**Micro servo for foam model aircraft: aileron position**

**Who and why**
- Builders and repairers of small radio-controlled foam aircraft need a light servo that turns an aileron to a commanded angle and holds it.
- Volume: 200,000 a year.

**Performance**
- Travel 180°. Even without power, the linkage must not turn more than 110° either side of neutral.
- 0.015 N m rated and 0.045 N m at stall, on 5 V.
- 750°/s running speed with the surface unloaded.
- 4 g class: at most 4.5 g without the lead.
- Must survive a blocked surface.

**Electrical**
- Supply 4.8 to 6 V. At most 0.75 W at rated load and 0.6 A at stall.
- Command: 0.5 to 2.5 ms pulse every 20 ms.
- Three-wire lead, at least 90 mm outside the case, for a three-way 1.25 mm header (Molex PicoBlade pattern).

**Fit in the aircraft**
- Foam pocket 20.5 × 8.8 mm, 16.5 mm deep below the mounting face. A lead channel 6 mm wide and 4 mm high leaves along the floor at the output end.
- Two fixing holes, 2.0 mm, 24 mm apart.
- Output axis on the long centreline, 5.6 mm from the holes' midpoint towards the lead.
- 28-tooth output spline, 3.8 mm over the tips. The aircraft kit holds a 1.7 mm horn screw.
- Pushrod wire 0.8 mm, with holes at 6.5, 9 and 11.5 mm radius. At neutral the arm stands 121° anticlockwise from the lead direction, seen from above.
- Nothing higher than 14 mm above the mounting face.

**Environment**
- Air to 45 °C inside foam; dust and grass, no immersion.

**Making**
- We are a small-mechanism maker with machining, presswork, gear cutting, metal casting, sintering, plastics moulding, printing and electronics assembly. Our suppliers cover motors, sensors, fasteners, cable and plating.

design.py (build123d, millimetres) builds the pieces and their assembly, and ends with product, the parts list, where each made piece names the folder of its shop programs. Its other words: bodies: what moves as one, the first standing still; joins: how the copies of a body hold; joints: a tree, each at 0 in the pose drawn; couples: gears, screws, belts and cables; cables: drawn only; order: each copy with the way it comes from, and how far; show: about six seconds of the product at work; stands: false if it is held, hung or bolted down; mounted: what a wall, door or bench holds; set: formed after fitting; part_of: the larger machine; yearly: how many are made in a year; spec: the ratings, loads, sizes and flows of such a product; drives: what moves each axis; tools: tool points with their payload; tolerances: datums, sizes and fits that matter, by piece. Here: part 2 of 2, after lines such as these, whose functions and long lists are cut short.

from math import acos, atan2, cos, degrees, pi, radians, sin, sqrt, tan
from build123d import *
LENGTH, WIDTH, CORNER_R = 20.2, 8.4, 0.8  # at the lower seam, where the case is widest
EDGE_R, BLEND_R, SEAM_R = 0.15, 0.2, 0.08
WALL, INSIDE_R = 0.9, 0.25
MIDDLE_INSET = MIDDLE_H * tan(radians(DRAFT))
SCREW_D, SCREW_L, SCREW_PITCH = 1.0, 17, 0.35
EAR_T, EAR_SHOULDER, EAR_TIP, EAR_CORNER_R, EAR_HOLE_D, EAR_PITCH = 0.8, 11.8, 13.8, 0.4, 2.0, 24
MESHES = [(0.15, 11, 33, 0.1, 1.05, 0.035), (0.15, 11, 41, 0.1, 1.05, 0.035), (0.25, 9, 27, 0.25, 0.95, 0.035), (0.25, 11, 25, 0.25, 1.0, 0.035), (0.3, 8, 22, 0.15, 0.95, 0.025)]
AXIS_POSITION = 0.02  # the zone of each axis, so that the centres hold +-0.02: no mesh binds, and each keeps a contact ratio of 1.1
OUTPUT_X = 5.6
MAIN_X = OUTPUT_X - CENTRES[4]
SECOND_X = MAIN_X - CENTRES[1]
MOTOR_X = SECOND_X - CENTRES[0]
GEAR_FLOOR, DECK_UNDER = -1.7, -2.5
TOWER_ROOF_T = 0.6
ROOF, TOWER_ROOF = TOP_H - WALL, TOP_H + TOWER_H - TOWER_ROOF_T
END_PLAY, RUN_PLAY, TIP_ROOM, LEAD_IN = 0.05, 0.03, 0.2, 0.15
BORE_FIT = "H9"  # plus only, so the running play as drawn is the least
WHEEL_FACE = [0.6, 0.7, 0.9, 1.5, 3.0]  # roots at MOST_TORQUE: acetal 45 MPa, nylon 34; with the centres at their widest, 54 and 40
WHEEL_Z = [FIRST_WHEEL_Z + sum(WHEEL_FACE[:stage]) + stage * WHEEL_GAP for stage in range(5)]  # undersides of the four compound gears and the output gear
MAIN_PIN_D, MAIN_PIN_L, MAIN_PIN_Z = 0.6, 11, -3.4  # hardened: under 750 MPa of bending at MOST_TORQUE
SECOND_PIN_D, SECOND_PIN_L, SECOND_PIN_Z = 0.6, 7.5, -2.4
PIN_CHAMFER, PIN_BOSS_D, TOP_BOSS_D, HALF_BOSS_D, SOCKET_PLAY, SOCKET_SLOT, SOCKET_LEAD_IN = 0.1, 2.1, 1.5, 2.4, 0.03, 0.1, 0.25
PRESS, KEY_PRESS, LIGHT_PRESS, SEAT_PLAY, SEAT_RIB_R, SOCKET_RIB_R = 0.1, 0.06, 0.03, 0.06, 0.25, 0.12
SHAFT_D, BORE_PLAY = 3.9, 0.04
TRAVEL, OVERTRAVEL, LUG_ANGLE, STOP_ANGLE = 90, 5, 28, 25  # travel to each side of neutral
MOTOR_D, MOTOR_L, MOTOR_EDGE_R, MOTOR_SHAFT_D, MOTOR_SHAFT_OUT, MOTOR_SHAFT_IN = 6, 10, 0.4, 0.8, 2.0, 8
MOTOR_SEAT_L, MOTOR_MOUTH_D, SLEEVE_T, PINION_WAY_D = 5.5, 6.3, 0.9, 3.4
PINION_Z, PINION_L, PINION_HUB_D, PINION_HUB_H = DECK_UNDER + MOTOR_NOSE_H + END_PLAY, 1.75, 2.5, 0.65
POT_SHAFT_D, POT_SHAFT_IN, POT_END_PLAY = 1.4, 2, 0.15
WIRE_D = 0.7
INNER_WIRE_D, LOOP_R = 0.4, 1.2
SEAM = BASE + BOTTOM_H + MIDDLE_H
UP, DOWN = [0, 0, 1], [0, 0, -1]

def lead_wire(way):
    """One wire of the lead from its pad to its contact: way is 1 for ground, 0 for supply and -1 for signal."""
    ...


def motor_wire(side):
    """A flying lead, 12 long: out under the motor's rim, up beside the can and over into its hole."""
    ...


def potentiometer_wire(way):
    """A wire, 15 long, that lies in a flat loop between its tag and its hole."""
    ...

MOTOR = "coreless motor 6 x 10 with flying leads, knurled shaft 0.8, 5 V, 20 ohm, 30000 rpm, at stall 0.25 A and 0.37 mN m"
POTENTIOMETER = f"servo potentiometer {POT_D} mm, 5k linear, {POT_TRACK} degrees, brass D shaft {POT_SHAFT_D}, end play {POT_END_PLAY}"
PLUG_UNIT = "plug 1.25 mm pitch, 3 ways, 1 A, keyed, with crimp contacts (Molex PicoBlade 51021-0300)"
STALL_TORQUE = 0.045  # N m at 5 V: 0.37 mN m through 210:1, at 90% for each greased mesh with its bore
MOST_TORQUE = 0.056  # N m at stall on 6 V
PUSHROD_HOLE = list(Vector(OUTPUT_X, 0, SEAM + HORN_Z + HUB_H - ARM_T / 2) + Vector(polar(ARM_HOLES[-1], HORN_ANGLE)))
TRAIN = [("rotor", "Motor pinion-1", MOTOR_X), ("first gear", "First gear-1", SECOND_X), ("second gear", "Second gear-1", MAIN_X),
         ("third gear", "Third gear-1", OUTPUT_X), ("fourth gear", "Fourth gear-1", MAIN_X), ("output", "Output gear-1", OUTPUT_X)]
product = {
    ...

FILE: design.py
    "pieces": {
        # The case is nylon in place of ABS, which this shop fills only from 0.9: beside the screws and wheels the walls are 0.35 to 0.5.
        # Its sizes hold after conditioning; in dry or damp air the centres move by 0.015, which backlash and play take up
        "Top cover": {"folder": "top_cover", "material": "PA6", "finish": "black plastic"},
        "Middle case": {"folder": "middle_case", "material": "PA6", "finish": "black plastic", "set": True},
        "Bottom cover": {"folder": "bottom_cover", "material": "PA6", "finish": "black plastic"},
        # All teeth, bores, pins and thrust faces run in a plastic-safe PTFE grease.
        "Motor pinion": {"folder": "motor_pinion", "material": "acetal (POM)", "finish": "white plastic"},
        "First gear": {"folder": "first_gear", "material": "acetal (POM)", "finish": "white plastic"},
        "Second gear": {"folder": "second_gear", "material": "acetal (POM)", "finish": "white plastic"},
        "Third gear": {"folder": "third_gear", "material": "PA6", "finish": "white plastic"},  # runs on acetal only; acetal won't fill its 0.4 hub
        "Fourth gear": {"folder": "fourth_gear", "material": "acetal (POM)", "finish": "white plastic"},
        "Output gear": {"folder": "output_gear", "material": "acetal (POM)", "finish": "#e4e2ec plastic"},
        "Horn": {"folder": "horn", "material": "PA6", "finish": "#e8e6f0 plastic"},
        "Control board": {"folder": "control_board", "material": "FR4", "finish": "green"},
        "Main pin": {"bought": f"hardened and ground gear shaft {MAIN_PIN_D} x {MAIN_PIN_L}", "material": "stainless steel 420", "finish": "steel", "grams": 0.024},
        "Second pin": {"bought": f"hardened and ground gear shaft {SECOND_PIN_D} x {SECOND_PIN_L}", "material": "stainless steel 420", "finish": "steel", "grams": 0.016},
        "Case screw": {"bought": "micro pan-head tapping screw for plastics 1 x 17, cross recess PH000", "material": "steel, nickel plated", "finish": "nickel", "grams": 0.11,
                       "threads": [{"male": True, "d": SCREW_D, "pitch": -SCREW_PITCH, "from": [0, 0, 0], "to": [0, 0, -SCREW_L]}]},
        "Motor can": {"bought": MOTOR, "material": "steel, nickel plated", "finish": "nickel", "grams": 1.1},
        "Motor shaft": {"bought": MOTOR, "material": "stainless steel", "finish": "steel", "grams": 0.05},
        "Potentiometer body": {"bought": POTENTIOMETER, "material": "phenolic, carbon track", "finish": "dark green plastic", "grams": 0.2},
        "Potentiometer shaft": {"bought": POTENTIOMETER, "material": "brass", "finish": "brass", "grams": 0.14},
        "Plug housing": {"bought": PLUG_UNIT, "material": "nylon", "finish": "#efeaee plastic", "grams": 0.035},
        "Plug contact": {"bought": PLUG_UNIT, "material": "phosphor bronze, tinned", "finish": "tin", "grams": 0.008},
    },
    "bodies": {
        "case": ["Middle case-1"],
        "output": ["Output gear-1", "Horn-1", "Potentiometer shaft-1"],
        "fourth gear": ["Fourth gear-1"],
        "third gear": ["Third gear-1"],
        "second gear": ["Second gear-1"],
        "first gear": ["First gear-1"],
        "rotor": ["Motor shaft-1", "Motor pinion-1"],
    },
    "joins": [
        ["Main pin-1", "Middle case-1", "press"],
        ["Second pin-1", "Middle case-1", "press"],
        ["Motor can-1", "Middle case-1", "press"],
        ["Middle case-1", "Potentiometer body-1", "stake"],
        ["Motor pinion-1", "Motor shaft-1", "press"],
        ["Output gear-1", "Potentiometer shaft-1", "press"],
        ["Horn-1", "Output gear-1", "press"],
    ],
    "joints": [
        # The range is the controller's; the lug meets the cover's stops OVERTRAVEL beyond each end.
        {"name": "output", "type": "hinge", "on": "case", "moves": "output", "at": [OUTPUT_X, 0, SEAM + TOWER_ROOF], "axis": UP, "range": [-TRAVEL, TRAVEL]},
        *[{"name": name, "type": "hinge", "on": "case", "moves": name, "at": [x, 0, SEAM + z], "axis": UP} for (name, _, x), z in zip(TRAIN, [PINION_Z, *WHEEL_Z[:4]])],
    ],
    "couples": [{"follows": fast[0], "drive": slow[0], "ratio": -wheel / pinion, "between": [fast[1], slow[1]]}
                for fast, slow, (_, pinion, wheel, *_) in reversed(list(zip(TRAIN, TRAIN[1:], MESHES)))],
    "drives": [{"joint": "output", "by": ["Motor can-1", "Motor shaft-1"], "rated": 0.015, "peak": STALL_TORQUE, "speed": 750, "brake": False}],
    "tools": [{"on": "Horn-1", "at": PUSHROD_HOLE, "payload_kg": 0.13}],
    # Rail +5V: 4.8 to 6 V from the flight board, by the red and brown wires of the lead; 0.09 A at rated load, 0.3 A at stall on 6 V (plug 1 A).
    # Rail VDD: 4.1 to 5.3 V from +5V through diode D1, 3 mA, for controller U1 and the potentiometer.
    # Command: pulses of 0.5 to 2.5 ms every 20 ms, by the orange wire and R1 to a TTL input of U1, so that 3.3 V is enough.
    # Motor: bridge U2 (DRV8838, 1.8 A) by the red and blue inner wires; the bridge brakes it by shorting them.
    # The bridge switches at 129 kHz, at which the ironless winding (about 80 uH) smooths its own current.
    # Potentiometer: VDD, wiper and ground by the red, white and black inner wires; the wiper goes to the converter of U1.
    # U1 is programmed at the panel test. Its firmware closes the loop, holds the motor to 5 V by the duty, and after 0.5 s of stall cuts it to 40% (0.2 W).
    # There is no brake, fan or stop button: without power the servo goes limp.
    "cables": [
        *[{"d": WIRE_D, "finish": colour, "through": lead_wire(way)} for way, colour in ((1, "#8f5148 plastic"), (0, "#dc3238 plastic"), (-1, "#f7a128 plastic"))],
        *[{"d": INNER_WIRE_D, "finish": colour, "through": motor_wire(side)} for side, colour in ((1, "red plastic"), (-1, "blue plastic"))],
        *[{"d": INNER_WIRE_D, "finish": colour, "through": potentiometer_wire(way)} for way, colour in ((-1, "red plastic"), (0, "white plastic"), (1, "black plastic"))],
    ],
    "order": [
        {"put": ["Middle case-1"]},
        {"put": ["Potentiometer body-1", "Potentiometer shaft-1"], "from": DOWN, "travel": 25},  # with its wires on; then hot staked
        {"group": "motor", "steps": [{"put": ["Motor can-1", "Motor shaft-1"]}, {"put": ["Motor pinion-1"], "from": UP, "travel": 5}]},
        {"put": ["@motor"], "from": DOWN, "travel": 20},
        {"put": ["Main pin-1", "Second pin-1"], "from": UP, "travel": 12},
        *[{"put": [copy], "from": UP, "travel": 12} for _, copy, _ in TRAIN[1:]],  # each greased
        {"put": ["Top cover-1"], "from": UP, "travel": 15},
        # The lead, with its plug crimped on, and the five inner wires are soldered to the programmed board outside the case.
        {"put": ["Plug housing-1", "Plug contact-1", "Plug contact-2", "Plug contact-3"], "from": DOWN, "travel": 10},
        # The board is laid on the cover's ledges and the lead in its slot; the inner wires fold as the cover goes on.
        {"group": "bottom", "steps": [{"put": ["Bottom cover-1"]}, {"put": ["Control board-1"], "from": UP, "travel": 5}]},
        {"put": ["@bottom"], "from": DOWN, "travel": 6},
        {"put": ["Case screw-1", "Case screw-2"], "from": DOWN, "travel": 20},
        {"put": ["Horn-1"], "from": UP, "travel": 6},  # with the servo centred on a pulse of 1.5 ms
    ],
    "show": [
        {"move": {"output": 40}, "seconds": 0.8},
        {"move": {"output": -40}, "seconds": 1.0},
        {"move": {"output": TRAVEL}, "seconds": 1.4},
        {"move": {"output": -TRAVEL}, "seconds": 1.8},
        {"move": {"output": 0}, "seconds": 1.0},
    ],
    "tolerances": {
        "Middle case": {"datums": [[0, WIDTH / 2 - WALL / 2, 0], [OUTPUT_X + (POT_SHAFT_D + RUN_PLAY) / 2, 0, GEAR_FLOOR / 2]],
                        "features": [{"at": [x, 0, z], "d": d, "position": AXIS_POSITION}
                                     for x, z, d in ((MAIN_X, GEAR_FLOOR, MAIN_PIN_D + SOCKET_PLAY), (SECOND_X, GEAR_FLOOR - INSIDE_R, SECOND_PIN_D + SOCKET_PLAY),
                                                     (MOTOR_X, DECK_UNDER - MOTOR_SEAT_L / 2, MOTOR_D + SEAT_PLAY))]
                        + [{"at": [OUTPUT_X, 0, GEAR_FLOOR], "size": BORE_FIT}]},
        "Top cover": {"datums": [[0, WIDTH / 2 - MIDDLE_INSET - EDGE_R, 0], [OUTPUT_X + (SHAFT_D + BORE_PLAY) / 2, 0, TOWER_ROOF + TOWER_ROOF_T / 2]],
                      "features": [{"at": [MAIN_X, 0, TOWER_ROOF], "position": AXIS_POSITION}, {"at": [OUTPUT_X, 0, TOWER_ROOF + TOWER_ROOF_T / 2], "size": BORE_FIT}]},
        **{name: {"features": [{"at": [0, 0, WHEEL_FACE[0]], "size": BORE_FIT}]} for name in ("First gear", "Second gear", "Third gear", "Fourth gear")},
        "Output gear": {"features": [{"at": [-SHAFT_D / 2, 0, TOWER_ROOF + TOWER_ROOF_T / 2 - WHEEL_Z[4]], "size": BORE_FIT.lower()}]},
    },
    "spec": {
        "grams": 4.0,
        "volts": 5,
        "watts": 0.75,
        "mates": [["Top cover-1", f"holes {EAR_PITCH}"]],
        "loads": [{"joint": "output", "newton_metres": MOST_TORQUE}],
    },
}
